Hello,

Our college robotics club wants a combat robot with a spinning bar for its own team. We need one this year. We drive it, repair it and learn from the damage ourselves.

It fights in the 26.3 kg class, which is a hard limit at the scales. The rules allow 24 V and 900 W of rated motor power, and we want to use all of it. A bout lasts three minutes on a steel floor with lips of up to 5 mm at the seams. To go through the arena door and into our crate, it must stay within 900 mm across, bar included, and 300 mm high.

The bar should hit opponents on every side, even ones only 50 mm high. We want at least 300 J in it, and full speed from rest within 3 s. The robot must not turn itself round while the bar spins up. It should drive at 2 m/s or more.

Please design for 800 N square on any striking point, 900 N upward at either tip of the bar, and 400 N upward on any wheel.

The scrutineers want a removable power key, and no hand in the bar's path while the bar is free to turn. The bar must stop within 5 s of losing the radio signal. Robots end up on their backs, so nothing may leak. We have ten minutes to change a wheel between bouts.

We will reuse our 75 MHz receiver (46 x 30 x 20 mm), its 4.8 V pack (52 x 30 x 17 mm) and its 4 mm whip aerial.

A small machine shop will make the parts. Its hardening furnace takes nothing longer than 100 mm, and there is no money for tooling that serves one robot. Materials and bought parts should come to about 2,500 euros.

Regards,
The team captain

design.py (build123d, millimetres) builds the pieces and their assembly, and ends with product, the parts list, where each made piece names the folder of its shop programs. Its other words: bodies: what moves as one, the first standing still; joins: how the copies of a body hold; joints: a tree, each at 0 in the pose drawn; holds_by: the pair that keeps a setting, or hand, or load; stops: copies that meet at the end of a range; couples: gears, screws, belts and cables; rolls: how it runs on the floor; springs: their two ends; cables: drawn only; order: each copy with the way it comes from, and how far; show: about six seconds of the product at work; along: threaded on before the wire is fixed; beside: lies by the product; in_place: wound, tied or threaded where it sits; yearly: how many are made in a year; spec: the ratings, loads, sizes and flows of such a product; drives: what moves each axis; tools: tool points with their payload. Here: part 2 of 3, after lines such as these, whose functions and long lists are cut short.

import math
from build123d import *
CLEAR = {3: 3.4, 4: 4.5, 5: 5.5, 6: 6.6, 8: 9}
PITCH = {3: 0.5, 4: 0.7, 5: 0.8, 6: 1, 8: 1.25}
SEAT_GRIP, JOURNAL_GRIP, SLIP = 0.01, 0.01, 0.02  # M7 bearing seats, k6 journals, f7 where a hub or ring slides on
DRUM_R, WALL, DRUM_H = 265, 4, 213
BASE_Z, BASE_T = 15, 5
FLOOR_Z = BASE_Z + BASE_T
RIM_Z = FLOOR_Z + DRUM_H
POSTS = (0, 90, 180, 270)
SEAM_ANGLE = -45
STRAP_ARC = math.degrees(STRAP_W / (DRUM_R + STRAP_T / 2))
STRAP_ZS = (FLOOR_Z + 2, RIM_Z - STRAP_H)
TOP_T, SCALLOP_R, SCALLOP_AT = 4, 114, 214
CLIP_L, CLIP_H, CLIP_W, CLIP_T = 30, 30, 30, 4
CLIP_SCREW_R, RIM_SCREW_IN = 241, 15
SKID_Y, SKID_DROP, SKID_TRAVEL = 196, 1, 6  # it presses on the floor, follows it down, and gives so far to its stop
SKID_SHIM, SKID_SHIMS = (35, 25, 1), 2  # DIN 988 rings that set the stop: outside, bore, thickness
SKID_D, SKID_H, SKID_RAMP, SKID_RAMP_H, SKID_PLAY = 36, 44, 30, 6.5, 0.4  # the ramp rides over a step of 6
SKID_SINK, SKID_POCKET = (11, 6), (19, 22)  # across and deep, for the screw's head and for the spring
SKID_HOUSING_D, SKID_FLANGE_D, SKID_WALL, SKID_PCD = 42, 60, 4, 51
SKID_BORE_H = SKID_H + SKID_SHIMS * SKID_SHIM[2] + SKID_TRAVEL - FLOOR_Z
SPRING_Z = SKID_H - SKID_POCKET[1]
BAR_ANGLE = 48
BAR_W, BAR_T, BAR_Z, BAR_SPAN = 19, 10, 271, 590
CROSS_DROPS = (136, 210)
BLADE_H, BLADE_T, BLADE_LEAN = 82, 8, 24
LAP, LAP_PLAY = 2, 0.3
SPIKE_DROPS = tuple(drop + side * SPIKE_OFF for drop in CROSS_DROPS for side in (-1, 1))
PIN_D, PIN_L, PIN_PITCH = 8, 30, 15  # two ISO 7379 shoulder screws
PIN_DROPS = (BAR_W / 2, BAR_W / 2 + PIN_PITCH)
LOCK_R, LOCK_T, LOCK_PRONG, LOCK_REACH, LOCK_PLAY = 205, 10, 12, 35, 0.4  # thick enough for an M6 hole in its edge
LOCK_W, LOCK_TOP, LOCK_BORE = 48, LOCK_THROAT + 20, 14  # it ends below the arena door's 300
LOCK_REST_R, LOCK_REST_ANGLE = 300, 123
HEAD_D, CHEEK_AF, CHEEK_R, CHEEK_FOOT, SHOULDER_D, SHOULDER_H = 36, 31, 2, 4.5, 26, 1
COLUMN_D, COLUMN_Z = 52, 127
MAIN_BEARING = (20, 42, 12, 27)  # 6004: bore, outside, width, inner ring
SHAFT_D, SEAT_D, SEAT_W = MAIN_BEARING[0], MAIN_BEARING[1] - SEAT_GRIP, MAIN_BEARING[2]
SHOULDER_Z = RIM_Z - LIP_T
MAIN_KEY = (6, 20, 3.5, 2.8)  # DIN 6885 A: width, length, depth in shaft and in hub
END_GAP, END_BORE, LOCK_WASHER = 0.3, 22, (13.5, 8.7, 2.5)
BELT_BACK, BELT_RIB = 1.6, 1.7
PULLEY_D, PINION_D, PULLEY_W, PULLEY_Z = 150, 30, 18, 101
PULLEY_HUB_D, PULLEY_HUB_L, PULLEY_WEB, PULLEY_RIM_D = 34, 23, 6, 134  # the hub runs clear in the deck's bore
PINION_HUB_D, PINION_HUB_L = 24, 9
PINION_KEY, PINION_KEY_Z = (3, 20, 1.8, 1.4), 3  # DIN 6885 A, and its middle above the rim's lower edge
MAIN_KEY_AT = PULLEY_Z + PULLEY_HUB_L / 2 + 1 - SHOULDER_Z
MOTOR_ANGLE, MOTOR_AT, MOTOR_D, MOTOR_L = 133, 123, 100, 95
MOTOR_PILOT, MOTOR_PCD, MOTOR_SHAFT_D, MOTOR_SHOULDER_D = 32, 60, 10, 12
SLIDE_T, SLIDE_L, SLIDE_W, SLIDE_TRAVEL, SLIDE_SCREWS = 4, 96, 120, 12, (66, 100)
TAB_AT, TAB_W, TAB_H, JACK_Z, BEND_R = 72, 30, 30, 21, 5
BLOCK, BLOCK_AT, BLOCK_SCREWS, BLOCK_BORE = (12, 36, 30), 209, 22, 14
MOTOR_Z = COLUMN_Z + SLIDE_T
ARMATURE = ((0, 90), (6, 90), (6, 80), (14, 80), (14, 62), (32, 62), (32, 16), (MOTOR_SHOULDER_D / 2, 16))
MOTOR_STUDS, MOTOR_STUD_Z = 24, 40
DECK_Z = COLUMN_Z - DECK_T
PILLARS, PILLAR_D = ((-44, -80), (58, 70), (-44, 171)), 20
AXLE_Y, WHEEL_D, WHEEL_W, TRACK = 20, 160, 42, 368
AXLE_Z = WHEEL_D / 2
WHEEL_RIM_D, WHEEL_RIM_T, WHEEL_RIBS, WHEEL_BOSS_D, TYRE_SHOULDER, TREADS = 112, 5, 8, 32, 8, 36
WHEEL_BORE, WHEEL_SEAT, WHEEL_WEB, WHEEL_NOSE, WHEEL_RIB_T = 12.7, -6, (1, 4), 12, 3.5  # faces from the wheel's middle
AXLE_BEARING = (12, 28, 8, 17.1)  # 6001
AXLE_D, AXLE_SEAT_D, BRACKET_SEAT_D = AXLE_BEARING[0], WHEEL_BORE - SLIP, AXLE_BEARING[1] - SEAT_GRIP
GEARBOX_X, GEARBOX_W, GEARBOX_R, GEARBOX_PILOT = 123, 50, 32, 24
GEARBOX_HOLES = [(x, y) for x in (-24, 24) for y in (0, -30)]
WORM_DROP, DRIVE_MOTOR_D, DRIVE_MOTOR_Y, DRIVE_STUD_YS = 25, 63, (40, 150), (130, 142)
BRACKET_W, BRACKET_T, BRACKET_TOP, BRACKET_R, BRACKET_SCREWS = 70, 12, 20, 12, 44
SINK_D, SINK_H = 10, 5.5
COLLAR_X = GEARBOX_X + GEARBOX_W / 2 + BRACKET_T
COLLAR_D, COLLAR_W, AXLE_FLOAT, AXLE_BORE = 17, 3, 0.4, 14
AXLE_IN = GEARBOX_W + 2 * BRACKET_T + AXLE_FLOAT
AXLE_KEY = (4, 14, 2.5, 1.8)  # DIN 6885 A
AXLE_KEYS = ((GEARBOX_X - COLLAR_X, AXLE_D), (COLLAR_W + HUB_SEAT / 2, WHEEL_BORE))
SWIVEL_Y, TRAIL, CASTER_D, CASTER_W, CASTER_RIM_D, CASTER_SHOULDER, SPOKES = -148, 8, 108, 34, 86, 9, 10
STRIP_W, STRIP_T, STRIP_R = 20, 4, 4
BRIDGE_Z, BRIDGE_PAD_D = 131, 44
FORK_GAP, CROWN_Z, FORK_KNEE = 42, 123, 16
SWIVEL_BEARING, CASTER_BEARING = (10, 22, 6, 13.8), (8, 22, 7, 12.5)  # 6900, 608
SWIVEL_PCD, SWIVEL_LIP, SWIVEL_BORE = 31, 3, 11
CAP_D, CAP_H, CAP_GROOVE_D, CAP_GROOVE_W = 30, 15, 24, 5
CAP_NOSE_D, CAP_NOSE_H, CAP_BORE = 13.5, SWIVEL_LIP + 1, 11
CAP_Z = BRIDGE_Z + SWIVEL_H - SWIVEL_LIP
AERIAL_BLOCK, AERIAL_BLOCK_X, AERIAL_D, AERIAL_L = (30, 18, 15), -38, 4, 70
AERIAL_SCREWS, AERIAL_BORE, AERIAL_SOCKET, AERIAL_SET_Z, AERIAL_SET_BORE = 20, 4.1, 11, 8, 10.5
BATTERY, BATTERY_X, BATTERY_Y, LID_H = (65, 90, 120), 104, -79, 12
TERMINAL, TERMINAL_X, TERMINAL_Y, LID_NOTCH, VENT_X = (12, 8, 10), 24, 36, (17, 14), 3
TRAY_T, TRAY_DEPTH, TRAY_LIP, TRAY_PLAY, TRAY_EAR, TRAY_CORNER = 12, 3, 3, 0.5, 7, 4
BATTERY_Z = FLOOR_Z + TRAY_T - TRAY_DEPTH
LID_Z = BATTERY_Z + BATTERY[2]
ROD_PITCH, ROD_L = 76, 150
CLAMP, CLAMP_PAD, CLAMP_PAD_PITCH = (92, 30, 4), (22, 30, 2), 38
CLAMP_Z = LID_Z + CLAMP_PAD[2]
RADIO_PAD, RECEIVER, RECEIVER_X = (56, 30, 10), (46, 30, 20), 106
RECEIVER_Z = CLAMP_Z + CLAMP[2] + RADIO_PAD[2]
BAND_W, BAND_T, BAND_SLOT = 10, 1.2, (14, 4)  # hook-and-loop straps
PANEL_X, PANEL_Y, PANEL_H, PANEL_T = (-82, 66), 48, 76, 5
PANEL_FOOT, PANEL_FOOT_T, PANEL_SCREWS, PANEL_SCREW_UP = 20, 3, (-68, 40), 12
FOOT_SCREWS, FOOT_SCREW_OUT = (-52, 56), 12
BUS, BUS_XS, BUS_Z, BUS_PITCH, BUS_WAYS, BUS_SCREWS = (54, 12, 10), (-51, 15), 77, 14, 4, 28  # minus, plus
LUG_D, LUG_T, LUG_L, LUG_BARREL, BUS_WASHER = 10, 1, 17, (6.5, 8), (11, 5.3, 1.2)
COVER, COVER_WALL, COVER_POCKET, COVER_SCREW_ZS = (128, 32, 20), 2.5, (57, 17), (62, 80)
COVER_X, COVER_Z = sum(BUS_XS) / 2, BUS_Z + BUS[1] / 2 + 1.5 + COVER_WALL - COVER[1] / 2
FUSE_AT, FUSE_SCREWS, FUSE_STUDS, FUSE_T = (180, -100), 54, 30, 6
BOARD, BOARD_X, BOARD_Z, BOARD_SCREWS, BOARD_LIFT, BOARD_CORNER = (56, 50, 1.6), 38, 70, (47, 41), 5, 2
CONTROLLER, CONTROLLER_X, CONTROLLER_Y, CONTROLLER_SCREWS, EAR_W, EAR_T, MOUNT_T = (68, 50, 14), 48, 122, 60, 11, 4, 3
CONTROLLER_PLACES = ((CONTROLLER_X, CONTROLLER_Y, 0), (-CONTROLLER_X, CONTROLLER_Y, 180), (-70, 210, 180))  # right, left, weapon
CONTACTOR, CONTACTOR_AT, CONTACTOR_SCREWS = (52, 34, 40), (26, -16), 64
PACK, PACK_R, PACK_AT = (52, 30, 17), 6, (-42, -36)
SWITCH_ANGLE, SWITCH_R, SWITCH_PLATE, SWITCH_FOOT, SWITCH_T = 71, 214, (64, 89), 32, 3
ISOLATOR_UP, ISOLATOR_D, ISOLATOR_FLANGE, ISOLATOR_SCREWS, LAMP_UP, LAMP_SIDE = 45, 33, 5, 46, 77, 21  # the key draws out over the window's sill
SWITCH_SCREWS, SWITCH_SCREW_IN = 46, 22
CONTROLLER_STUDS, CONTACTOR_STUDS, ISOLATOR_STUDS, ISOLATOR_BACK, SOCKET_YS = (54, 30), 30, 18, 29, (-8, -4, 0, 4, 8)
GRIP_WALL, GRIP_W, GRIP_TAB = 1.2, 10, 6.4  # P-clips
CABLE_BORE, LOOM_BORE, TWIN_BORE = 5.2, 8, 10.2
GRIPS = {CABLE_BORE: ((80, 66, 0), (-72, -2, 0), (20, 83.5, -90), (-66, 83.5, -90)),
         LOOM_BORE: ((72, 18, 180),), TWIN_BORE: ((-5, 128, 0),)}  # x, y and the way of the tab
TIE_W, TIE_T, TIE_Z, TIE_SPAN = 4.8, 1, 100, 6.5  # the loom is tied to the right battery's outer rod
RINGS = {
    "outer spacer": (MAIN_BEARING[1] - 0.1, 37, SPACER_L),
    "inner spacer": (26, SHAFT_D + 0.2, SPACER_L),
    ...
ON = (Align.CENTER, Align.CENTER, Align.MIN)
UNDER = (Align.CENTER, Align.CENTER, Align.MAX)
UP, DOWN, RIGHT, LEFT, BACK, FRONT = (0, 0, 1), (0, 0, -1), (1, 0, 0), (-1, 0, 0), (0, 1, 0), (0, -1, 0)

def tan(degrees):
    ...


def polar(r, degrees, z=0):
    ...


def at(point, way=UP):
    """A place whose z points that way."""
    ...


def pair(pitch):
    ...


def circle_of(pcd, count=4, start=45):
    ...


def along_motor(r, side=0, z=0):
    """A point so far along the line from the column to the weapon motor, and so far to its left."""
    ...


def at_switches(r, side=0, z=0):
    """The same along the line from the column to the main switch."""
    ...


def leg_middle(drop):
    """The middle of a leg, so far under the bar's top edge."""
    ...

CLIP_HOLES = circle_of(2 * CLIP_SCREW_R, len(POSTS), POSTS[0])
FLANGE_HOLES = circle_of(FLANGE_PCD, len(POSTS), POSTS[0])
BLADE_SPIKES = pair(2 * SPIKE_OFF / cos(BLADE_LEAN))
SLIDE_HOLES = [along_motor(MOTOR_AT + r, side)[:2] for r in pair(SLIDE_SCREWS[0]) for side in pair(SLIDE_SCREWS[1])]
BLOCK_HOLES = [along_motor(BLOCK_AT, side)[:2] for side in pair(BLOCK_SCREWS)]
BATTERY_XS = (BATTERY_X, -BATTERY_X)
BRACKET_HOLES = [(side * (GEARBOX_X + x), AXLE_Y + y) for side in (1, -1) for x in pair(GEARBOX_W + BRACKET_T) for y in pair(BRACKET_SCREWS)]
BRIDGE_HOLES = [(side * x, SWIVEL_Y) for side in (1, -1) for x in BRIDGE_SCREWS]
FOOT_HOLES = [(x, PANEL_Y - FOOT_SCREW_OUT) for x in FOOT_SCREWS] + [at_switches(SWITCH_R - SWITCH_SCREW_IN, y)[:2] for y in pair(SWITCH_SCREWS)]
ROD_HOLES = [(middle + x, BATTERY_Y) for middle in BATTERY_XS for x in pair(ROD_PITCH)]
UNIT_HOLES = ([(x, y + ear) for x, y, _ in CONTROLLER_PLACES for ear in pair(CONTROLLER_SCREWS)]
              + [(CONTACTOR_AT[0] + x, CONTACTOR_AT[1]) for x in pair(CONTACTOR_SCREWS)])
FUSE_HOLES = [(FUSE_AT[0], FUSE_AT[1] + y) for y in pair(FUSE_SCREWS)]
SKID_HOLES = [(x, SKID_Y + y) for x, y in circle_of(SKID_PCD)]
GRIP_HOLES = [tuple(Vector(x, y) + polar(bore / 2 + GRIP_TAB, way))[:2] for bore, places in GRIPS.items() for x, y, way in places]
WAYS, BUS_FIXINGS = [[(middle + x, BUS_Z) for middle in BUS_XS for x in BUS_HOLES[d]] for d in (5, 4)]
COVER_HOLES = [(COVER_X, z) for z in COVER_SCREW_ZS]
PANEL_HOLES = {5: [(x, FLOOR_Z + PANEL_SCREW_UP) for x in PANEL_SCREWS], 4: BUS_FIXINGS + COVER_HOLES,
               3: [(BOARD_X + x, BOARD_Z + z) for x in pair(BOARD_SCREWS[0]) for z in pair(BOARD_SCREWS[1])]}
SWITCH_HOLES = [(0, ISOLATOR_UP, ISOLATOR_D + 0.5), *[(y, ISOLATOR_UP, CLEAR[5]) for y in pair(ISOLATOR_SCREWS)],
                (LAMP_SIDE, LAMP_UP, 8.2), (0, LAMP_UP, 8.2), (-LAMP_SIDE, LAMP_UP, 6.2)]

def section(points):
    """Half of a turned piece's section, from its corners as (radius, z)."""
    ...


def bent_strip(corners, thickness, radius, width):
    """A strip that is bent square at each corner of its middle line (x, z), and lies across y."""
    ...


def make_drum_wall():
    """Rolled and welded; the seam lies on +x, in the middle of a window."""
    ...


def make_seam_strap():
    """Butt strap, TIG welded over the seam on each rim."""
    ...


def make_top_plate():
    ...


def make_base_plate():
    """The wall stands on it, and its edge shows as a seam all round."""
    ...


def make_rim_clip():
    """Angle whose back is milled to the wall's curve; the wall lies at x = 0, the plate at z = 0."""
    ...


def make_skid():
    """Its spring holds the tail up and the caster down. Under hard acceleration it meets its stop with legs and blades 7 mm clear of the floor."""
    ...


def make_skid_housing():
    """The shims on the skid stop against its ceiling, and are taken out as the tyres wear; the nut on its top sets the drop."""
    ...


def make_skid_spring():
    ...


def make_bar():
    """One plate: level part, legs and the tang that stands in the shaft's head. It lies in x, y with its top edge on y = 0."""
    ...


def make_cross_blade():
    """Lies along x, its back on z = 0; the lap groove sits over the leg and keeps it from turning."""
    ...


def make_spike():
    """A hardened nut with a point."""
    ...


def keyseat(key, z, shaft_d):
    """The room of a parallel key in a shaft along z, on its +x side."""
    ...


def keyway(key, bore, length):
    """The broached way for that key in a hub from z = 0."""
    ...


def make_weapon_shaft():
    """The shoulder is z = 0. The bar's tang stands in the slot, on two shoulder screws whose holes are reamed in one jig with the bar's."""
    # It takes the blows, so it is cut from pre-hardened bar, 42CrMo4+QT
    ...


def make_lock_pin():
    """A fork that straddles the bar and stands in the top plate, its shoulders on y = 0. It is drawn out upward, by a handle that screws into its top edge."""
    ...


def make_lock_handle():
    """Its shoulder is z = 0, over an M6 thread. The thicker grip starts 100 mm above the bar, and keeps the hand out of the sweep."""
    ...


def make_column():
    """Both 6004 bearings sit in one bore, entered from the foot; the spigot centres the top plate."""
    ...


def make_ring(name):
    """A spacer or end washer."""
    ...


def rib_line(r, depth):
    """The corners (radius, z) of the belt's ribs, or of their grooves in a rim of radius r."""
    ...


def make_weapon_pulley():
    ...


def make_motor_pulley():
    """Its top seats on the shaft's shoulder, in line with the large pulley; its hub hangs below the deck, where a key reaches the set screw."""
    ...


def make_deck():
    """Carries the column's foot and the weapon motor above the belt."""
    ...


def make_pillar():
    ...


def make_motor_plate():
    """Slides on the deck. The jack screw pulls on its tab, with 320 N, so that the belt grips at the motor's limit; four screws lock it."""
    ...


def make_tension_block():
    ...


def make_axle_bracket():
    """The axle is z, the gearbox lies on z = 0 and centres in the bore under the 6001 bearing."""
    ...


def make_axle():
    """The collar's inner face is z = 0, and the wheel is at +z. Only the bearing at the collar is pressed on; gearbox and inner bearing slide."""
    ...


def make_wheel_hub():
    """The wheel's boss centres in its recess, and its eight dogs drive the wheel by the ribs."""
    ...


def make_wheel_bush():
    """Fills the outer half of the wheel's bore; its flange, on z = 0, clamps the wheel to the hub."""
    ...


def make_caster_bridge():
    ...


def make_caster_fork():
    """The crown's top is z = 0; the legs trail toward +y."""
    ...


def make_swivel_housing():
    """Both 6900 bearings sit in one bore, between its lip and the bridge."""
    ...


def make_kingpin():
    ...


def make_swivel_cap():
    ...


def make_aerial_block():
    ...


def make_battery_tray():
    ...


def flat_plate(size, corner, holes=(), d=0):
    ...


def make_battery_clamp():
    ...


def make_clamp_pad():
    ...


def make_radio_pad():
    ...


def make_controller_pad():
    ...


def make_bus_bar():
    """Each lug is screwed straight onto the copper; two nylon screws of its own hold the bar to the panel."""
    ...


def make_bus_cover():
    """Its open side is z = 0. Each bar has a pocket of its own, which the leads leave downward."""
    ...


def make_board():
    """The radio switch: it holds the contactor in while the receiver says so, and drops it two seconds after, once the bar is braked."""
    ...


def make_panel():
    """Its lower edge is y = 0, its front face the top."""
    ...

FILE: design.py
def make_panel_foot():
    """An angle along x; the panel stands behind y = 0."""
    with BuildPart() as foot:
        with BuildSketch(Plane.YZ.offset(PANEL_X[0])):
            Rectangle(PANEL_FOOT, PANEL_FOOT_T, align=(Align.MAX, Align.MIN))
            Rectangle(PANEL_FOOT_T, PANEL_FOOT, align=(Align.MAX, Align.MIN))
        extrude(amount=PANEL_X[1] - PANEL_X[0])
        with Locations(*[at((x, -FOOT_SCREW_OUT, 0)) for x in FOOT_SCREWS], *[at((x, 0, PANEL_SCREW_UP), BACK) for x in PANEL_SCREWS]):
            Cylinder(CLEAR[5] / 2, 3 * PANEL_FOOT_T, mode=Mode.SUBTRACT)
    return foot.part


def make_switch_bracket():
    """Its face is x = 0 and looks out through a rear window."""
    strip = bent_strip([(-SWITCH_FOOT, SWITCH_T / 2), (-SWITCH_T / 2, SWITCH_T / 2), (-SWITCH_T / 2, SWITCH_PLATE[1])], SWITCH_T, STRIP_R, SWITCH_PLATE[0])
    with BuildPart() as bracket:
        add(strip)
        for side, up, d in SWITCH_HOLES:
            with Locations(at((0, side, up), RIGHT)):
                Cylinder(d / 2, 4 * SWITCH_T, mode=Mode.SUBTRACT)
        with Locations(*[(-SWITCH_SCREW_IN, y) for y in pair(SWITCH_SCREWS)]):
            Cylinder(CLEAR[5] / 2, 4 * SWITCH_T, mode=Mode.SUBTRACT)
    return bracket.part


# ---------------------------------------------------------------- Bought units

def tyre(outside, inside, width, shoulder, treads):
    """Solid rubber, with a herringbone tread."""
    with BuildPart() as rubber:
        with BuildSketch(Plane.XZ) as half:
            with Locations((inside / 2, 0)):
                Rectangle((outside - inside) / 2, width, align=(Align.MIN, Align.CENTER))
            fillet(half.vertices().group_by(Axis.X)[-1], shoulder)
        revolve(axis=Axis.Z)
        with BuildSketch(Plane.YZ.offset(outside / 2 - 2), mode=Mode.PRIVATE) as grooves:
            for side in (-1, 1):
                Polygon(*[(y, side * z) for y, z in ((-7, 2), (-4, 2), (8, width / 2), (5, width / 2))[::side]], align=None)
        cutter = extrude(grooves.sketch, amount=3, mode=Mode.PRIVATE)
        with PolarLocations(0, treads):
            add(cutter, mode=Mode.SUBTRACT)
    return rubber.part


def make_drive_tyre():
    return tyre(WHEEL_D, WHEEL_RIM_D, WHEEL_W, TYRE_SHOULDER, TREADS)


def make_drive_wheel():
    """Moulded centre with eight ribs on each side of its web; its outer side is +z."""
    rim, inner, half, boss = WHEEL_RIM_D / 2, WHEEL_RIM_D / 2 - WHEEL_RIM_T, WHEEL_W / 2, WHEEL_BOSS_D / 2
    with BuildPart() as wheel:
        revolve(section([(WHEEL_BORE / 2, WHEEL_SEAT), (boss, WHEEL_SEAT), (boss, WHEEL_WEB[0]), (inner, WHEEL_WEB[0]),
                         (inner, -half), (rim, -half), (rim, half), (inner, half), (inner - 2, WHEEL_WEB[1]), (boss, WHEEL_WEB[1]), (boss, half - 2),
                         (boss - 5, half - 2), (boss - 5, WHEEL_NOSE), (WHEEL_BORE / 2, WHEEL_NOSE)]), Axis.Z)
        with BuildSketch(Plane.XY.offset(WHEEL_SEAT)):
            with PolarLocations((boss + inner) / 2, WHEEL_RIBS):
                Rectangle(inner - boss + 2, WHEEL_RIB_T)
        extrude(amount=half - 3 - WHEEL_SEAT)
    return wheel.part


def make_caster_tyre():
    return tyre(CASTER_D, CASTER_RIM_D, CASTER_W, CASTER_SHOULDER, 28)


def make_caster_wheel():
    """Moulded centre with forked spokes on both sides, and seats for two 608 bearings."""
    rim, half, seat = CASTER_RIM_D / 2, CASTER_W / 2, CASTER_BEARING[1] / 2 - 0.04
    quarter = [(rim, half), (rim - 4, half), (rim - 4, 1.5), (seat + 4, 1.5), (seat + 4, half), (seat, half),
               (seat, half - CASTER_BEARING[2]), (seat - 2, half - CASTER_BEARING[2])]
    with BuildPart() as wheel:
        revolve(section([*quarter, *[(r, -z) for r, z in quarter[::-1]]]), Axis.Z)
        with BuildSketch(mode=Mode.PRIVATE) as spoke:
            Polygon((13, -1), (26, -1), (39, -8), (39.5, -6), (28, 0), (39.5, 6), (39, 8), (26, 1), (13, 1), align=None)
        with BuildSketch():
            with PolarLocations(0, SPOKES):
                add(spoke.sketch)
        extrude(amount=half - 2, both=True)
    return wheel.part


def make_weapon_motor():
    """Its face is z = 0 and its shaft points down; the two studs are on -y."""
    r = MOTOR_D / 2
    air_gap = [(radius + 0.1 * bool(radius), z + math.copysign(0.1, z - MOTOR_L / 2)) for radius, z in ARMATURE]
    with BuildPart() as motor:
        revolve(section([(air_gap[-1][0], -2), (MOTOR_PILOT / 2, -2), (MOTOR_PILOT / 2, 0), (r, 0), (r, 10), (r - 1, 10), (r - 1, MOTOR_L - 18),
                         (r, MOTOR_L - 18), (r, MOTOR_L - 4), (r - 2, MOTOR_L - 2), (16, MOTOR_L - 2), (15, MOTOR_L), (0, MOTOR_L), *air_gap]), Axis.Z)
        with Locations(*circle_of(MOTOR_PCD)):
            Cylinder(6 / 2, 11, align=ON, mode=Mode.SUBTRACT)
        with Locations(*[at((x, 4 - r, MOTOR_STUD_Z), FRONT) for x in pair(MOTOR_STUDS)]):
            Cylinder(5.5, 7, align=ON)
            Cylinder(2.5, 14, align=ON)
    return motor.part


def make_weapon_motor_shaft():
    low, shoulder = PULLEY_Z - PINION_HUB_L - MOTOR_Z, PULLEY_Z + PULLEY_W - MOTOR_Z
    seat = keyseat(PINION_KEY, PULLEY_Z + PINION_KEY_Z - MOTOR_Z, MOTOR_SHAFT_D)
    with BuildPart() as shaft:
        revolve(section([(0, low), (MOTOR_SHAFT_D / 2, low), (MOTOR_SHAFT_D / 2, shoulder), (MOTOR_SHOULDER_D / 2, shoulder), *ARMATURE[::-1]]), Axis.Z)
        add(seat, mode=Mode.SUBTRACT)
    return shaft.part


def make_belt():
    """Round the large pulley at the origin and the small one on +x."""
    big, small = PULLEY_D / 2, PINION_D / 2
    leave = math.degrees(math.acos((big - small) / MOTOR_AT))
    a, b = Vector(polar(big, leave)), Vector(polar(small, leave)) + Vector(MOTOR_AT, 0)
    ribs = rib_line(0, BELT_RIB)
    with BuildPart() as belt:
        with BuildLine() as run:
            ThreePointArc(a, (-big, 0), (a.X, -a.Y))
            Line((a.X, -a.Y), (b.X, -b.Y))
            ThreePointArc((b.X, -b.Y), (MOTOR_AT + small, 0), b)
            Line(b, a)
        with BuildSketch(Plane(a, x_dir=polar(1, leave), z_dir=polar(1, leave - 90))):
            Polygon(*ribs, (BELT_BACK, ribs[-1][1]), (BELT_BACK, ribs[0][1]), align=None)
        sweep(path=run.wire())
    return belt.part


def make_gearbox():
    """Right-angle box about the hollow output, which is x; its motor lies behind and under the axle."""
    with BuildPart() as box:
        with BuildSketch(Plane.YZ):
            Circle(GEARBOX_R)
            Rectangle(2 * GEARBOX_R, WORM_DROP + 18, align=(Align.CENTER, Align.MAX))
        extrude(amount=GEARBOX_W / 2, both=True)
        Cylinder(GEARBOX_PILOT / 2 - 0.02, GEARBOX_W + 4, rotation=(0, 90, 0))
        with Locations(at((0, -GEARBOX_R - 3, -WORM_DROP), BACK)):
            Cylinder(16, GEARBOX_R + 3 + DRIVE_MOTOR_Y[0], align=ON)
        with Locations(at((0, DRIVE_MOTOR_Y[0], -WORM_DROP), BACK)):
            Cylinder(DRIVE_MOTOR_D / 2, 4, align=UNDER)
        Cylinder(9.55, GEARBOX_W + 4, rotation=(0, 90, 0), mode=Mode.SUBTRACT)
        Cylinder(18.1, 20.2, rotation=(0, 90, 0), mode=Mode.SUBTRACT)
        with Locations(*[at((side * GEARBOX_W / 2, y, z), (side, 0, 0)) for side in (-1, 1) for y, z in GEARBOX_HOLES]):
            Cylinder(5 / 2, 12, align=UNDER, mode=Mode.SUBTRACT)
    return box.part


def make_gearbox_output():
    way = keyway(AXLE_KEY, AXLE_D, GEARBOX_W + 4)
    with BuildPart() as sleeve:
        Cylinder(9.5, GEARBOX_W + 4)
        Cylinder(18, 20)
        Hole(AXLE_D / 2)
        with Locations((0, 0, -GEARBOX_W / 2 - 2)):
            add(way, mode=Mode.SUBTRACT)
    return sleeve.part


def make_drive_motor():
    """In the gearbox's frame, with two terminals on its brush end."""
    r, length = DRIVE_MOTOR_D / 2, DRIVE_MOTOR_Y[1] - DRIVE_MOTOR_Y[0]
    with BuildPart() as motor:
        with Locations(at((0, DRIVE_MOTOR_Y[0], -WORM_DROP), BACK)):
            Cylinder(r - 0.8, length - 3, align=ON)
            Cylinder(12, length, align=ON)
        with Locations(at((0, DRIVE_MOTOR_Y[1] - 3, -WORM_DROP), BACK)):
            Cylinder(r, 22, align=UNDER)
        with Locations(*[(0, y, r - WORM_DROP - 2) for y in DRIVE_STUD_YS]):
            Cylinder(4, 4, align=ON)
            Cylinder(2, 9, align=ON)
    return motor.part


def make_battery_case():
    return flat_plate((*BATTERY[:2], BATTERY[2] - LID_H), 4)


def make_battery_lid():
    """Welded shut over the cells, whose acid is held in glass mat."""
    with BuildPart() as lid:
        with BuildSketch():
            RectangleRounded(*BATTERY[:2], 4)
        extrude(amount=LID_H)
        chamfer(lid.edges().group_by(Axis.Z)[-1], 1)
        with Locations(*[(BATTERY[0] / 2, y, LID_H) for y in pair(BATTERY[1])]):
            Box(2 * LID_NOTCH[0], 2 * LID_NOTCH[1], TERMINAL[2], align=UNDER, mode=Mode.SUBTRACT)
    return lid.part


def make_battery_terminal():
    """A post in the lid's corner, with its bolt's head toward -y."""
    with BuildPart() as terminal:
        Box(*TERMINAL, align=ON)
        with BuildSketch(Plane.XZ.offset(TERMINAL[1] / 2)):
            with Locations((0, TERMINAL[2] / 2)):
                RegularPolygon(4, 6, major_radius=False)
        extrude(amount=3.5)
    return terminal.part


def make_battery_vent():
    """The cap over the one-way relief valve, which stays shut in use."""
    with BuildPart() as vent:
        with Locations((0, -3.5, 0)):
            Box(8, 7, 12)
        fillet(vent.edges().filter_by(Axis.Y), 3)
    return vent.part


def make_controller():
    """Supply terminals on -x, motor terminals on +x, the signal socket between them, a fan on top."""
    with BuildPart() as unit:
        Box(*CONTROLLER, align=ON)
        with BuildSketch():
            SlotCenterToCenter(CONTROLLER_SCREWS, EAR_W, rotation=90)
            with GridLocations(0, CONTROLLER_SCREWS, 1, 2):
                Circle(CLEAR[4] / 2, mode=Mode.SUBTRACT)
        extrude(amount=EAR_T)
        with BuildSketch(Plane.XY.offset(CONTROLLER[2])):
            RectangleRounded(40, 40, 4)
        extrude(amount=16)
        with BuildSketch(Plane.XY.offset(CONTROLLER[2] + 16)):
            Circle(18.5)
            Circle(8, mode=Mode.SUBTRACT)
            with PolarLocations(13, 7):
                Rectangle(14, 2, rotation=25, mode=Mode.SUBTRACT)
        extrude(amount=-8, mode=Mode.SUBTRACT)
        with Locations((0, 0, CONTROLLER[2])):
            with GridLocations(*CONTROLLER_STUDS, 2, 2):
                Cylinder(4, 4, align=ON)
            with Locations((CONTROLLER_STUDS[0] / 2, 0)):
                Box(4, 9, 4, align=ON)
    return unit.part


def make_contactor():
    """Two main studs and two coil tabs on top."""
    with BuildPart() as unit:
        with BuildSketch():
            RectangleRounded(*CONTACTOR[:2], 5)
        extrude(amount=CONTACTOR[2])
        with BuildSketch():
            SlotCenterToCenter(CONTACTOR_SCREWS, 12)
            with GridLocations(CONTACTOR_SCREWS, 0, 2, 1):
                Circle(CLEAR[4] / 2, mode=Mode.SUBTRACT)
        extrude(amount=EAR_T + MOUNT_T)
        with Locations(*[(x, 6, CONTACTOR[2]) for x in pair(CONTACTOR_STUDS)]):
            Cylinder(5.5, 5, align=ON)
            Cylinder(3, 11, align=ON)
        with Locations(*[(x, -11, CONTACTOR[2]) for x in pair(10)]):
            Box(6.3, 0.8, 7, align=ON)
    return unit.part


def make_fuse():
    """A strip fuse on the two studs of its holder."""
    with BuildPart() as unit:
        with BuildSketch():
            RectangleRounded(FUSE_SCREWS + 10, 18, 4)
            with GridLocations(FUSE_SCREWS, 0, 2, 1):
                Circle(CLEAR[4] / 2, mode=Mode.SUBTRACT)
        extrude(amount=FUSE_T)
        with Locations((0, 0, FUSE_T)):
            Box(FUSE_STUDS + 11, 12, 2, align=ON)
            Box(16, 12, 8, align=ON)
            with GridLocations(FUSE_STUDS, 0, 2, 1):
                Cylinder(4.5, 6, align=ON)
                Cylinder(2.5, 11, align=ON)
    return unit.part


def make_fuse_cover():
    """The holder's snap-on lid, with a notch on +y for each lead."""
    with BuildPart() as cover:
        Box(FUSE_STUDS + 14, 18, 14, align=ON)
        fillet(cover.edges().group_by(Axis.Z)[-1], 1.5)
        Box(FUSE_STUDS + 11.6, 15.6, 12.8, align=ON, mode=Mode.SUBTRACT)
        with Locations(*[(x, 9) for x in pair(FUSE_STUDS)]):
            Box(7, 6, 12, align=ON, mode=Mode.SUBTRACT)
    return cover.part


def make_lug():
    """A crimped ring lug: its eye lies on z = 0, and its barrel points to -y."""
    barrel, length = LUG_BARREL
    with BuildPart() as lug:
        with BuildSketch():
            Circle(LUG_D / 2)
            Rectangle(barrel - 1, LUG_L - length + 2, align=(Align.CENTER, Align.MAX))
            Circle(5.3 / 2, mode=Mode.SUBTRACT)
        extrude(amount=LUG_T)
        with Locations(at((0, -LUG_L, barrel / 2), BACK)):
            Cylinder(barrel / 2, length, align=ON)
    return lug.part


def make_isolator():
    """The flange bears on z = 0, in front of the bracket."""
    with BuildPart() as unit:
        with BuildSketch():
            SlotCenterToCenter(ISOLATOR_SCREWS, 14)
            Circle(ISOLATOR_D / 2 + 3)
            with GridLocations(ISOLATOR_SCREWS, 0, 2, 1):
                Circle(CLEAR[5] / 2, mode=Mode.SUBTRACT)
        extrude(amount=ISOLATOR_FLANGE)
        Cylinder(ISOLATOR_D / 2, ISOLATOR_BACK - 11, align=UNDER)
        Cylinder(11, 16, align=ON)
        with Locations(*[(x, 0, -ISOLATOR_BACK) for x in pair(ISOLATOR_STUDS)]):
            Cylinder(3, 11, align=ON)
            with Locations((0, 0, 6)):
                Cylinder(6, 5, align=ON)
        Cylinder(5.1, 16, align=ON, mode=Mode.SUBTRACT)
        Cylinder(7.1, 3.1, align=ON, mode=Mode.SUBTRACT)
    return unit.part


def make_isolator_key():
    with BuildPart() as key:
        Cylinder(5, 24, align=ON)
        Cylinder(7, 3, align=ON)
        with BuildSketch(Plane.YZ):
            with Locations((6, 28)):
                RectangleRounded(30, 14, 4)
        extrude(amount=2, both=True)
    return key.part


def make_lamp():
    """Its bezel bears on z = 0."""
    with BuildPart() as lamp:
        revolve(section([(0, -16), (4, -16), (4, 0), (6.5, 0), (6.5, 2), (3.5, 3), (2.5, 5.5), (0, 6)]), Axis.Z)
        with Locations(*[(x, 0, -16) for x in pair(4)]):
            Box(0.5, 2.8, 5, align=UNDER)
    return lamp.part


def make_toggle():
    """Its body bears on z = 0 from behind the bracket."""
    with BuildPart() as toggle:
        Box(13, 8, 10, align=UNDER)
        Cylinder(3, 8, align=ON)
        Cylinder(1.5, 18, align=ON)
        with Locations(*[(x, 0, -10) for x in pair(9)]):
            Box(0.8, 2, 5, align=UNDER)
    return toggle.part


def make_charge_socket():
    """Its flange bears on z = 0."""
    with BuildPart() as socket:
        revolve(section([(0, -13), (3.25, -13), (3.25, -8), (4, -8), (4, 0), (5, 0), (5, 2), (2.85, 2), (2.85, -7), (1, -7), (1, 1), (0, 1)]), Axis.Z)
    return socket.part


def make_receiver():
    """Five three-pin plugs at 4 mm pitch stand in its +x end."""
    with BuildPart() as receiver:
        Box(*RECEIVER, align=ON)
        fillet(receiver.edges().filter_by(Axis.Z), 3)
        with Locations(*[(RECEIVER[0] / 2, y, RECEIVER[2] / 2) for y in SOCKET_YS]):
            Box(6, 3, 8)
    return receiver.part


def make_pack():
    with BuildPart() as pack:
        Box(*PACK, align=ON)
        fillet(pack.edges().filter_by(Axis.X), PACK_R)
    return pack.part


def make_band(wide, high, corner=0):
    """A hook-and-loop strap round a stack that stands on z = 0; the stack's upper edges may be round."""
    with BuildPart() as band:
        with BuildSketch(Plane.YZ, mode=Mode.PRIVATE) as stack:
            Rectangle(wide, high, align=(Align.CENTER, Align.MIN))
            if corner:
                fillet(stack.vertices().group_by(Axis.Y)[-1], corner)
        with BuildSketch(Plane.YZ):
            offset(stack.sketch_local, BAND_T)
            add(stack.sketch_local, mode=Mode.SUBTRACT)
        extrude(amount=BAND_W / 2, both=True)
    return band.part


def make_cable_clip(bore):
    """The cable runs along y, and the tab lies toward +x on z = 0."""
    r, screw_at = bore / 2 + GRIP_WALL, bore / 2 + GRIP_TAB
    with BuildPart() as clip:
        with BuildSketch(Plane.XZ):
            Rectangle(screw_at + GRIP_W / 2, 2 * GRIP_WALL, align=Align.MIN)
            with Locations((0, r)):
                Circle(r)
                Circle(bore / 2, mode=Mode.SUBTRACT)
        extrude(amount=GRIP_W / 2, both=True)
        with Locations((screw_at, 0)):
            Hole(CLEAR[4] / 2)
    return clip.part


def make_cable_tie():
    """Round an M5 rod on the z axis and the loom beside it, toward +x."""
    with BuildPart() as tie:
        with BuildSketch():
            for wall, mode in ((TIE_T, Mode.ADD), (0, Mode.SUBTRACT)):
                Circle(5 / 2 + wall, mode=mode)
                with Locations((TIE_SPAN, 0)):
                    Circle(LOOM_BORE / 2 + wall, mode=mode)
                Rectangle(TIE_SPAN, 5 + 2 * wall, align=(Align.MIN, Align.CENTER), mode=mode)
            with Locations((0, 5 / 2 + TIE_T / 2)):
                Rectangle(5, 4, align=(Align.CENTER, Align.MIN))
        extrude(amount=TIE_W)
    return tie.part


def make_aerial():
    with BuildPart() as aerial:
        Cylinder(AERIAL_D / 2, AERIAL_L, align=ON)
        fillet(aerial.edges().sort_by(Axis.Z)[-1], 1.5)
    return aerial.part


# ---------------------------------------------------------------- Standard parts

SOCKET = {3: 2.5, 4: 3, 5: 4, 6: 5, 8: 6}
CAP_HEAD = {3: 5.5, 4: 7, 5: 8.5, 6: 10, 8: 13}
BUTTON_HEAD = {3: 5.7, 4: 7.6, 5: 9.5, 6: 10.5, 8: 14}
SUNK = {5: 11.2}
WASHER = (12, 6.4, 1.6)
NUT = {3: (5.5, 2.4, 4), 4: (7, 3.2, 5), 5: (8, 4.7, 6.2), 6: (10, 5.2, 7), 8: (13, 6.8, 9.2)}  # flats, height, height with insert


def screw(head, d, length, socket, depth):
    """From its head's corners (radius, z), top first."""
    with BuildPart() as part:
        revolve(section([(0, head[0][1]), *head, (d / 2, 0.5 - length), (d / 2 - 0.5, -length), (0, -length)]), Axis.Z)
        with BuildSketch(Plane.XY.offset(head[0][1])):
            RegularPolygon(socket / 2, 6, major_radius=False)
        extrude(amount=-depth, mode=Mode.SUBTRACT)
    return part.part


def cap_screw(d, length):
    r = CAP_HEAD[d] / 2
    return screw([(r - d / 12, d), (r, d - d / 12), (r, 0), (d / 2, 0)], d, length, SOCKET[d], d / 2)


def button_screw(d, length):
    r, k = BUTTON_HEAD[d] / 2, 0.55 * d
    return screw([(0.42 * d, k), (0.75 * r, 0.7 * k), (0.92 * r, 0.4 * k), (r, 0.15 * k), (r, 0), (d / 2, 0)], d, length, 0.63 * d, 0.35 * d)


def sunk_screw(d, length):
    return screw([(SUNK[d] / 2, 0), (d / 2, (d - SUNK[d]) / 2)], d, length, 0.6 * d, 0.4 * d)


def set_screw(d, length):
    return screw([(d / 2, 0)], d, length, d / 2, 0.45 * d)


def shoulder_screw():
    """ISO 7379, with an M6 end."""
    return screw([(6, 5.5), (6.5, 5), (6.5, 0), ((PIN_D - SLIP) / 2, 0), ((PIN_D - SLIP) / 2, -PIN_L), (3, -PIN_L)], 6, PIN_L + 11, 4, 3.3)


def rod(d, length):
    with BuildPart() as part:
        Cylinder(d / 2, length, align=UNDER)
    return part.part


def nut(d, lock=False, high=None):
    flats, plain, whole = NUT[d]
    with BuildPart() as part:
        with BuildSketch():
            RegularPolygon(flats / 2, 6, major_radius=False)
        extrude(amount=high or plain)
        if lock:
            Cylinder(0.46 * flats, whole, align=ON)
        Hole(d / 2)
    return part.part


def tube(outside, bore, length):
    with BuildPart() as part:
        Cylinder(outside / 2, length, align=ON)
        Hole(bore / 2)
    return part.part


def inner_ring(bearing):
    return tube(bearing[3], bearing[0], bearing[2])


def outer_ring(bearing):
    return tube(bearing[1], bearing[3] + 0.6, bearing[2])


def parallel_key(key):
    return keyseat(key, 0, 2 * key[2])


# ---------------------------------------------------------------- Where things stand

ROTOR = Rot(0, 0, BAR_ANGLE)
LEGS = (ROTOR, ROTOR * Rot(0, 0, 180))
MOTOR = Pos(along_motor(MOTOR_AT)) * Rot(0, 0, MOTOR_ANGLE)
DRIVES = [Pos(0, AXLE_Y, AXLE_Z) * Rot(0, 0, a) for a in (0, 180)]
GEARBOXES = [Pos(x, AXLE_Y, AXLE_Z) for x in (GEARBOX_X, -GEARBOX_X)]
SWIVEL = Pos(0, SWIVEL_Y)
CASTER = Pos(0, SWIVEL_Y + TRAIL, CASTER_D / 2)
BATTERIES = [Pos(x, BATTERY_Y) for x in BATTERY_XS]
CONTROLLERS = [Pos(x, y, FLOOR_Z) * Rot(0, 0, a) for x, y, a in CONTROLLER_PLACES]
SWITCHES = Pos(at_switches(SWITCH_R, 0, FLOOR_Z)) * Rot(0, 0, SWITCH_ANGLE)
PANEL_BACK = PANEL_Y + PANEL_T
BUS_FACE, BOARD_FACE = PANEL_BACK + BUS[2], PANEL_Y - BOARD_LIFT - BOARD[2]
BEARING_ZS = (SHOULDER_Z - SEAT_W, COLUMN_Z)
SWIVEL_ZS = (CAP_Z - SWIVEL_BEARING[2], BRIDGE_Z)


def on_axle(x, way=1):
    """A place on an axle, with the keys upward."""
    return Location(Plane(origin=(x, 0, 0), x_dir=UP, z_dir=(way, 0, 0)))


def on_leg(drop, y, way=1):
    return at((leg_middle(drop), y, BAR_Z - drop), (0, way, 0))


def on_switches(side, up, x=0, way=1):
    return SWITCHES * Location(Plane(origin=(x, side, up), x_dir=BACK, z_dir=(way, 0, 0)))


def on_panel(x, y, z, way=-1):
    return Location(Plane(origin=(x, y, z), x_dir=(-way, 0, 0), z_dir=(0, way, 0)))


def spread(places, piece):
    return [place * piece for place in places]


def upright(holes, z, way=UP):
    return [at((x, y, z), way) for x, y in holes]


if __name__ == "__main__":
    blades = [leg * Location(Plane(origin=(leg_middle(drop), BAR_T / 2 - LAP, BAR_Z - drop), x_dir=(tan(BLADE_LEAN), 0, 1), z_dir=BACK))
              for leg in LEGS for drop in CROSS_DROPS]
    clips = [Location(Plane(origin=polar(DRUM_R - WALL, a, z), x_dir=polar(1, a), z_dir=way)) for z, way in ((FLOOR_Z, UP), (RIM_Z, DOWN)) for a in POSTS]
    brackets = [drive * Location(Plane(origin=(GEARBOX_X + way * GEARBOX_W / 2, 0, 0), x_dir=(0, way, 0), z_dir=(way, 0, 0)))
                for drive in DRIVES for way in (1, -1)]
    axle_bearings = [bracket * Pos(0, 0, BRACKET_T - AXLE_BEARING[2]) for bracket in brackets]
    axles = [drive * on_axle(COLLAR_X) for drive in DRIVES]
    wheels = [drive * on_axle(TRACK / 2) for drive in DRIVES]
    axle_ends = [axle * at((0, 0, -AXLE_IN), DOWN) for axle in axles]
    wheel_noses = [wheel * Pos(0, 0, WHEEL_NOSE) for wheel in wheels]
    caster_bearings = [CASTER * on_axle(way * (CASTER_W / 2 - CASTER_BEARING[2]), way) for way in (1, -1)]

    lock = Rot(0, 0, LOCK_REST_ANGLE) * Pos(LOCK_REST_R, -LOCK_TOP)
    aerial_block = SWIVEL * Pos(AERIAL_BLOCK_X, 0, BRIDGE_Z)
    isolator = on_switches(0, ISOLATOR_UP)
    pack = Pos(*PACK_AT, FLOOR_Z) * Rot(0, 0, 90)
    fuse = Pos(*FUSE_AT, FLOOR_Z) * Rot(0, 0, 90)
    grips = {bore: [Pos(x, y, FLOOR_Z) * Rot(0, 0, way) for x, y, way in places] for bore, places in GRIPS.items()}
    radio_pad, battery_case = make_radio_pad(), make_battery_case()

    assembly = Compound(children=[
        Pos(0, 0, BASE_Z) * make_base_plate(),  # Base plate-1
        Pos(0, 0, FLOOR_Z) * Rot(0, 0, SEAM_ANGLE) * make_drum_wall(),  # Drum wall-1
        *spread([Pos(0, 0, z) * Rot(0, 0, SEAM_ANGLE - STRAP_ARC / 2) for z in STRAP_ZS], make_seam_strap()),  # Seam strap
        Pos(0, 0, RIM_Z) * make_top_plate(),  # Top plate-1
        *spread(clips, make_rim_clip()),  # Rim clip
        *spread([clip * at((WALL, 0, RIM_SCREW_IN), RIGHT) for clip in clips], button_screw(6, 16)),  # Rim screw
        *spread([clip * at((-CLIP_T, 0, RIM_SCREW_IN), LEFT) for clip in clips], nut(6, True)),  # Rim nut
        *spread(upright(CLIP_HOLES + BRIDGE_HOLES, BASE_Z, DOWN), button_screw(6, 18)),  # Base screw
        *spread(upright(CLIP_HOLES, FLOOR_Z + CLIP_T) + upright(BRIDGE_HOLES, FLOOR_Z + STRIP_T), nut(6, True)),  # Base nut
        *spread(upright(CLIP_HOLES, RIM_Z + TOP_T), button_screw(6, 16)),  # Top screw
        *spread(upright(CLIP_HOLES, RIM_Z - CLIP_T, DOWN), nut(6, True)),  # Top nut
        Pos(0, SKID_Y) * make_skid(),  # Skid-1
        at((0, SKID_Y, SKID_SINK[1]), DOWN) * button_screw(6, 60),  # Skid screw-1
        *spread([Pos(0, SKID_Y, z) for z in (SPRING_Z, FLOOR_Z + SKID_BORE_H + SKID_WALL + SKID_DROP)], nut(6, True)),  # Skid nut
        *spread([Pos(0, SKID_Y, SKID_H + k * SKID_SHIM[2]) for k in range(SKID_SHIMS)], tube(*SKID_SHIM)),  # Skid shim
        Pos(0, SKID_Y, SPRING_Z) * make_skid_spring(),  # Skid spring-1
        Pos(0, SKID_Y, FLOOR_Z) * make_skid_housing(),  # Skid housing-1
        *spread(upright(SKID_HOLES, FLOOR_Z + SKID_WALL), button_screw(4, 10)),  # Housing screw

        ROTOR * Pos(0, 0, BAR_Z) * Rot(90, 0, 0) * make_bar(),  # Bar-1
        *spread(blades, make_cross_blade()),  # Cross blade
        *spread([blade * Pos(x, 0, BLADE_T) for blade in blades for x in BLADE_SPIKES]
                + [leg * on_leg(drop, BAR_T / 2) for leg in LEGS for drop in SPIKE_DROPS], make_spike()),  # Spike
        *spread([blade * at((x, 0, 0), DOWN) for blade in blades for x in BLADE_SPIKES]
                + [leg * on_leg(drop, -BAR_T / 2, -1) for leg in LEGS for drop in SPIKE_DROPS], sunk_screw(5, 16)),  # Spike screw
        *spread([leg * on_leg(drop, -BAR_T / 2, -1) for leg in LEGS for drop in CROSS_DROPS], sunk_screw(5, 25)),  # Blade screw
        *spread([blade * Pos(0, 0, BLADE_T) for blade in blades], nut(5, True)),  # Blade nut
        *spread([ROTOR * at((0, -CHEEK_AF / 2, BAR_Z - drop), FRONT) for drop in PIN_DROPS], shoulder_screw()),  # Bar screw
        *spread([ROTOR * at((0, CHEEK_AF / 2, BAR_Z - drop), BACK) for drop in PIN_DROPS], tube(*WASHER)),  # Bar washer
        *spread([ROTOR * at((0, CHEEK_AF / 2 + WASHER[2], BAR_Z - drop), BACK) for drop in PIN_DROPS], nut(6, True)),  # Bar nut
        ROTOR * Pos(0, 0, SHOULDER_Z) * make_weapon_shaft(),  # Weapon shaft-1
        Pos(0, 0, COLUMN_Z) * make_column(),  # Column-1
        *spread([Pos(0, 0, z) for z in BEARING_ZS], outer_ring(MAIN_BEARING)),  # Main bearing outer
        *spread([Pos(0, 0, z) for z in BEARING_ZS], inner_ring(MAIN_BEARING)),  # Main bearing inner
        Pos(0, 0, COLUMN_Z + SEAT_W) * make_ring("outer spacer"),  # Outer spacer-1
        Pos(0, 0, COLUMN_Z + SEAT_W) * make_ring("inner spacer"),  # Inner spacer-1
        Pos(0, 0, PULLEY_Z + PULLEY_HUB_L) * make_ring("pulley spacer"),  # Pulley spacer-1
        ROTOR * Pos(SHAFT_D / 2 - MAIN_KEY[2], 0, SHOULDER_Z + MAIN_KEY_AT) * parallel_key(MAIN_KEY),  # Pulley key-1
        ROTOR * Pos(0, 0, PULLEY_Z) * make_weapon_pulley(),  # Weapon pulley-1
        at((0, 0, PULLEY_Z), DOWN) * make_ring("pulley washer"),  # Pulley washer-1
        at((0, 0, PULLEY_Z - RINGS["pulley washer"][2]), DOWN) * tube(*LOCK_WASHER),  # Lock washer-1
        at((0, 0, PULLEY_Z - RINGS["pulley washer"][2] - LOCK_WASHER[2]), DOWN) * button_screw(8, 20),  # Pulley screw-1
        *spread(upright(FLANGE_HOLES, RIM_Z + TOP_T), button_screw(6, 12)),  # Column top screw
        *spread(upright(FLANGE_HOLES, DECK_Z, DOWN), cap_screw(6, 14)),  # Column foot screw
        Pos(0, 0, DECK_Z) * make_deck(),  # Deck-1
        *spread(upright(PILLARS, FLOOR_Z), make_pillar()),  # Pillar
        *spread(upright(PILLARS, BASE_Z, DOWN) + upright(PILLARS, COLUMN_Z), button_screw(8, 20)),  # Pillar screw
        lock * make_lock_pin(),  # Lock pin-1
        lock * at((0, LOCK_TOP, LOCK_T / 2), BACK) * make_lock_handle(),  # Lock handle-1
        MOTOR * Pos(0, 0, COLUMN_Z) * make_motor_plate(),  # Motor plate-1
        MOTOR * Pos(0, 0, MOTOR_Z) * make_weapon_motor(),  # Weapon motor-1
        MOTOR * Pos(0, 0, MOTOR_Z) * make_weapon_motor_shaft(),  # Weapon motor shaft-1
        *spread([MOTOR * place for place in upright(circle_of(MOTOR_PCD), COLUMN_Z, DOWN)], button_screw(6, 12)),  # Motor screw
        MOTOR * Pos(0, 0, PULLEY_Z) * make_motor_pulley(),  # Motor pulley-1
        MOTOR * Pos(MOTOR_SHAFT_D / 2 - PINION_KEY[2], 0, PULLEY_Z + PINION_KEY_Z) * parallel_key(PINION_KEY),  # Motor key-1
        MOTOR * at((MOTOR_SHAFT_D / 2 - PINION_KEY[2] + PINION_KEY[0] + 6, 0, PULLEY_Z - PINION_HUB_L / 2), RIGHT) * set_screw(5, 6),  # Pulley set screw-1
        Pos(0, 0, PULLEY_Z) * Rot(0, 0, MOTOR_ANGLE) * make_belt(),  # Belt-1
        *spread(upright(SLIDE_HOLES, MOTOR_Z), tube(*WASHER)),  # Slide washer
        *spread(upright(SLIDE_HOLES, MOTOR_Z + WASHER[2]), cap_screw(6, 12)),  # Slide screw
        MOTOR * Pos(BLOCK_AT - MOTOR_AT, 0, COLUMN_Z) * make_tension_block(),  # Tension block-1
        *spread(upright(BLOCK_HOLES, DECK_Z, DOWN), cap_screw(5, 16)),  # Block screw
        MOTOR * at((BLOCK_AT + BLOCK[0] / 2 - MOTOR_AT, 0, COLUMN_Z + JACK_Z), RIGHT) * cap_screw(6, 35),  # Jack screw-1
        MOTOR * at((TAB_AT - SLIDE_T, 0, COLUMN_Z + JACK_Z), LEFT) * nut(6, True),  # Jack nut-1

        *spread(brackets, make_axle_bracket()),  # Axle bracket
        *spread(upright(BRACKET_HOLES, BASE_Z, DOWN), button_screw(6, 16)),  # Bracket screw
        *spread(axle_bearings, outer_ring(AXLE_BEARING)),  # Axle bearing outer
        *spread(axle_bearings, inner_ring(AXLE_BEARING)),  # Axle bearing inner
        *spread(GEARBOXES, make_gearbox()),  # Gearbox
        *spread(GEARBOXES, make_drive_motor()),  # Drive motor
        *spread([drive * on_axle(GEARBOX_X) for drive in DRIVES], make_gearbox_output()),  # Gearbox output
        *spread([bracket * Pos(x, y, BRACKET_T - SINK_H) for bracket in brackets for x, y in GEARBOX_HOLES], cap_screw(5, 16)),  # Gearbox screw
        *spread(axles, make_axle()),  # Axle
        *spread([axle * Pos(d / 2 - AXLE_KEY[2], 0, z) for axle in axles for z, d in AXLE_KEYS], parallel_key(AXLE_KEY)),  # Axle key
        *spread([axle * Pos(0, 0, COLLAR_W) for axle in axles], make_wheel_hub()),  # Wheel hub
        *spread(wheels, make_drive_wheel()),  # Drive wheel
        *spread(wheels, make_drive_tyre()),  # Drive tyre
        *spread(wheel_noses, make_wheel_bush()),  # Wheel bush
        *spread([nose * Pos(0, 0, RINGS["axle washer"][2]) for nose in wheel_noses], button_screw(6, 25)),  # Wheel screw
        *spread(axle_ends, make_ring("axle washer")),  # Axle washer
        *spread([end * Pos(0, 0, RINGS["axle washer"][2]) for end in axle_ends], button_screw(6, 12)),  # Axle screw

        SWIVEL * Pos(0, 0, FLOOR_Z) * make_caster_bridge(),  # Caster bridge-1
        SWIVEL * Pos(0, 0, BRIDGE_Z) * make_swivel_housing(),  # Swivel housing-1
        *spread([SWIVEL * place for place in upright(circle_of(SWIVEL_PCD) + [(AERIAL_BLOCK_X + x, 0) for x in pair(AERIAL_SCREWS)], BRIDGE_Z - STRIP_T, DOWN)],
                button_screw(4, 12)),  # Bridge screw
        *spread([SWIVEL * Pos(0, 0, z) for z in SWIVEL_ZS], outer_ring(SWIVEL_BEARING)),  # Swivel bearing outer
        *spread([SWIVEL * Pos(0, 0, z) for z in SWIVEL_ZS], inner_ring(SWIVEL_BEARING)),  # Swivel bearing inner
        SWIVEL * Pos(0, 0, BRIDGE_Z + SWIVEL_BEARING[2]) * make_ring("swivel outer spacer"),  # Swivel outer spacer-1
        SWIVEL * Pos(0, 0, BRIDGE_Z + SWIVEL_BEARING[2]) * make_ring("swivel inner spacer"),  # Swivel inner spacer-1
        SWIVEL * Pos(0, 0, CROWN_Z) * make_ring("crown spacer"),  # Crown spacer-1
        SWIVEL * Pos(0, 0, CROWN_Z - STRIP_T) * make_kingpin(),  # Kingpin-1
        SWIVEL * Pos(0, 0, CAP_Z) * make_swivel_cap(),  # Swivel cap-1
        SWIVEL * Pos(0, 0, CAP_Z + CAP_NOSE_H + CAP_H) * button_screw(6, 20),  # Swivel screw-1
        SWIVEL * Pos(0, 0, CROWN_Z) * make_caster_fork(),  # Caster fork-1
        CASTER * on_axle(0) * make_caster_wheel(),  # Caster wheel-1
        CASTER * on_axle(0) * make_caster_tyre(),  # Caster tyre-1
        *spread(caster_bearings, outer_ring(CASTER_BEARING)),  # Caster bearing outer
        *spread(caster_bearings, inner_ring(CASTER_BEARING)),  # Caster bearing inner
        CASTER * on_axle(-RINGS["caster spacer"][2] / 2) * make_ring("caster spacer"),  # Caster spacer-1
        *spread([CASTER * on_axle(way * CASTER_W / 2, way) for way in (1, -1)], make_ring("fork spacer")),  # Fork spacer
        CASTER * on_axle(FORK_GAP / 2 + STRIP_T) * button_screw(8, 60),  # Caster axle-1
        CASTER * on_axle(-FORK_GAP / 2 - STRIP_T, -1) * nut(8, True),  # Caster nut-1
        aerial_block * make_aerial_block(),  # Aerial block-1
        aerial_block * Pos(0, 0, AERIAL_BLOCK[2] - AERIAL_SOCKET) * make_aerial(),  # Aerial-1
        aerial_block * at((0, -AERIAL_D / 2 - 6, AERIAL_SET_Z), FRONT) * set_screw(4, 6),  # Aerial set screw-1

        *spread([place * Pos(0, 0, FLOOR_Z) for place in BATTERIES], make_battery_tray()),  # Battery tray
        BATTERIES[0] * Pos(0, 0, BATTERY_Z) * battery_case,  # Right battery case-1
        BATTERIES[1] * Pos(0, 0, BATTERY_Z) * battery_case,  # Left battery case-1
        *spread([place * Pos(0, 0, LID_Z - LID_H) for place in BATTERIES], make_battery_lid()),  # Battery lid
        *spread([place * Pos(TERMINAL_X, 0, LID_Z - TERMINAL[2]) * Rot(0, 0, a) * Pos(0, -TERMINAL_Y) for place in BATTERIES for a in (0, 180)],
                make_battery_terminal()),  # Battery terminal
        *spread([place * Pos(VENT_X, -BATTERY[1] / 2, LID_Z - LID_H / 2) for place in BATTERIES], make_battery_vent()),  # Battery vent
        *spread([place * Pos(x, 0, LID_Z) for place in BATTERIES for x in pair(CLAMP_PAD_PITCH)], make_clamp_pad()),  # Clamp pad
        *spread([place * Pos(0, 0, CLAMP_Z) for place in BATTERIES], make_battery_clamp()),  # Battery clamp
        *spread(upright(ROD_HOLES, BASE_Z + ROD_L), rod(5, ROD_L)),  # Tie rod
        *spread(upright(ROD_HOLES, FLOOR_Z + TRAY_T), nut(5, True)),  # Tray nut
        *spread(upright(ROD_HOLES, CLAMP_Z + CLAMP[2]), nut(5, True)),  # Clamp nut
        Pos(RECEIVER_X, BATTERY_Y, CLAMP_Z + CLAMP[2]) * radio_pad,  # Receiver pad-1
        Pos(RECEIVER_X, BATTERY_Y, RECEIVER_Z) * make_receiver(),  # Receiver-1
        BATTERIES[0] * Pos(0, 0, CLAMP_Z) * make_band(RECEIVER[1], CLAMP[2] + RADIO_PAD[2] + RECEIVER[2]),  # Receiver strap-1
        pack * radio_pad,  # Pack pad-1
        pack * Pos(0, 0, RADIO_PAD[2]) * make_pack(),  # Receiver pack-1
        pack * Pos(0, 0, -BASE_T) * make_band(PACK[1], BASE_T + RADIO_PAD[2] + PACK[2], PACK_R),  # Pack strap-1
        on_panel(0, PANEL_BACK, FLOOR_Z) * make_panel(),  # Panel-1
        Pos(0, PANEL_Y, FLOOR_Z) * make_panel_foot(),  # Panel foot-1
        *spread(upright(FOOT_HOLES, BASE_Z, DOWN), button_screw(5, 16)),  # Foot screw
        *spread(upright(FOOT_HOLES, FLOOR_Z + PANEL_FOOT_T), nut(5, True)),  # Foot nut
        *spread([on_panel(x, PANEL_Y - PANEL_FOOT_T, z) for x, z in PANEL_HOLES[5]], button_screw(5, 16)),  # Panel screw
        *spread([on_panel(x, PANEL_BACK, z, 1) for x, z in PANEL_HOLES[5]], nut(5, True)),  # Panel nut
        *spread([on_panel(x, PANEL_BACK, BUS_Z, 1) for x in BUS_XS], make_bus_bar()),  # Bus bar
        *spread([on_panel(x, PANEL_Y, z) for x, z in BUS_FIXINGS], button_screw(4, 12)),  # Bus screw
        *spread([on_panel(x, BUS_FACE, z, 1) for x, z in WAYS], make_lug()),  # Ring lug
        *spread([on_panel(x, BUS_FACE + LUG_T, z, 1) for x, z in WAYS], tube(*BUS_WASHER)),  # Terminal washer
        *spread([on_panel(x, BUS_FACE + LUG_T + BUS_WASHER[2], z, 1) for x, z in WAYS], button_screw(5, 10)),  # Terminal screw
        on_panel(COVER_X, PANEL_BACK, COVER_Z, 1) * make_bus_cover(),  # Bus cover-1
        *spread([on_panel(x, PANEL_BACK + COVER[2], z, 1) for x, z in COVER_HOLES], button_screw(4, 35)),  # Cover screw
        *spread([on_panel(x, PANEL_Y, z) for x, z in COVER_HOLES], nut(4, True)),  # Cover nut
        on_panel(BOARD_X, PANEL_Y - BOARD_LIFT, BOARD_Z) * make_board(),  # Radio switch board-1
        *spread([on_panel(x, PANEL_Y, z) for x, z in PANEL_HOLES[3]], tube(6, 3.2, BOARD_LIFT)),  # Board spacer
        *spread([on_panel(x, BOARD_FACE, z) for x, z in PANEL_HOLES[3]], cap_screw(3, 16)),  # Board screw
        *spread([on_panel(x, PANEL_BACK, z, 1) for x, z in PANEL_HOLES[3]], nut(3, True)),  # Board nut
        *spread(CONTROLLERS, make_controller_pad()),  # Controller pad
        *spread([place * Pos(0, 0, MOUNT_T) for place in CONTROLLERS], make_controller()),  # Speed controller
        Pos(*CONTACTOR_AT, FLOOR_Z) * make_contactor(),  # Contactor-1
        fuse * make_fuse(),  # Fuse-1
        fuse * Pos(0, 0, FUSE_T) * make_fuse_cover(),  # Fuse cover-1
        *spread(upright(UNIT_HOLES + FUSE_HOLES, BASE_Z, DOWN), button_screw(4, 20)),  # Unit screw
        *spread(upright(UNIT_HOLES, FLOOR_Z + MOUNT_T + EAR_T) + upright(FUSE_HOLES, FLOOR_Z + FUSE_T), nut(4, True)),  # Unit nut
        *spread(grips[CABLE_BORE], make_cable_clip(CABLE_BORE)),  # Cable clip
        *spread(grips[LOOM_BORE], make_cable_clip(LOOM_BORE)),  # Loom clip
        *spread(grips[TWIN_BORE], make_cable_clip(TWIN_BORE)),  # Twin clip
        Pos(*ROD_HOLES[1], TIE_Z) * make_cable_tie(),  # Cable tie-1
        *spread(upright(GRIP_HOLES, FLOOR_Z + 2 * GRIP_WALL), button_screw(4, 8)),  # Clip screw
        SWITCHES * make_switch_bracket(),  # Switch bracket-1
        isolator * make_isolator(),  # Isolator-1
        isolator * make_isolator_key(),  # Isolator key-1
        *spread([on_switches(y, ISOLATOR_UP, ISOLATOR_FLANGE) for y in pair(ISOLATOR_SCREWS)], button_screw(5, 16)),  # Isolator screw
        *spread([on_switches(y, ISOLATOR_UP, -SWITCH_T, -1) for y in pair(ISOLATOR_SCREWS)], nut(5, True)),  # Isolator nut
        on_switches(LAMP_SIDE, LAMP_UP) * make_lamp(),  # Power lamp-1
        on_switches(LAMP_SIDE, LAMP_UP, -SWITCH_T, -1) * nut(8, high=4),  # Lamp nut-1
        on_switches(0, LAMP_UP) * make_charge_socket(),  # Charge socket-1
        on_switches(0, LAMP_UP, -SWITCH_T, -1) * nut(8, high=4),  # Socket nut-1
        on_switches(-LAMP_SIDE, LAMP_UP, -SWITCH_T) * make_toggle(),  # Radio toggle-1
        on_switches(-LAMP_SIDE, LAMP_UP) * nut(6, high=3),  # Toggle nut-1
    ])


# ---------------------------------------------------------------- The product

def n(name, first, last=None):
    """The copies of a piece from first to last."""
    return [f"{name}-{k}" for k in range(first, (last or first) + 1)]


def made(name, material, finish, **more):
    return {name: {"folder": name.lower().replace(" ", "_"), "material": material, "finish": finish, **more}}


def bought(what, *names, **more):
    return {name: {"bought": what, **more} for name in names}


def tapped(d, mouth, way, depth):
    return {"male": False, "d": d, "pitch": PITCH[d], "from": list(mouth), "to": [p + depth * w for p, w in zip(mouth, way)]}


def threaded(d, start, end, fine=None):
    return {"male": True, "d": d, "pitch": fine or PITCH[d], "from": [0, 0, start], "to": [0, 0, end]}


def put(copies, way=None, travel=40):
    step = {"put": [copies] if isinstance(copies, str) else copies}
    return step if way is None else {**step, "from": list(way), "travel": travel}


def led(copies, *moves):
    return {"put": copies, "path": [list(move) for move in moves]}


def group(name, *steps):
    return {"group": name, "steps": list(steps)}


def bearing(name, k):
    return [f"{name} bearing outer-{k}", f"{name} bearing inner-{k}"]


def back(way):
    return tuple(-v for v in way)


def wheel_body(k):
    """What turns with the right (1) or the left (2) axle."""
    ones = ("Axle", "Gearbox output", "Wheel hub", "Drive wheel", "Drive tyre", "Wheel bush", "Wheel screw", "Axle washer", "Axle screw")
    return [*[f"{name}-{k}" for name in ones], *n("Axle bearing inner", 2 * k - 1, 2 * k), *n("Axle key", 2 * k - 1, 2 * k)]
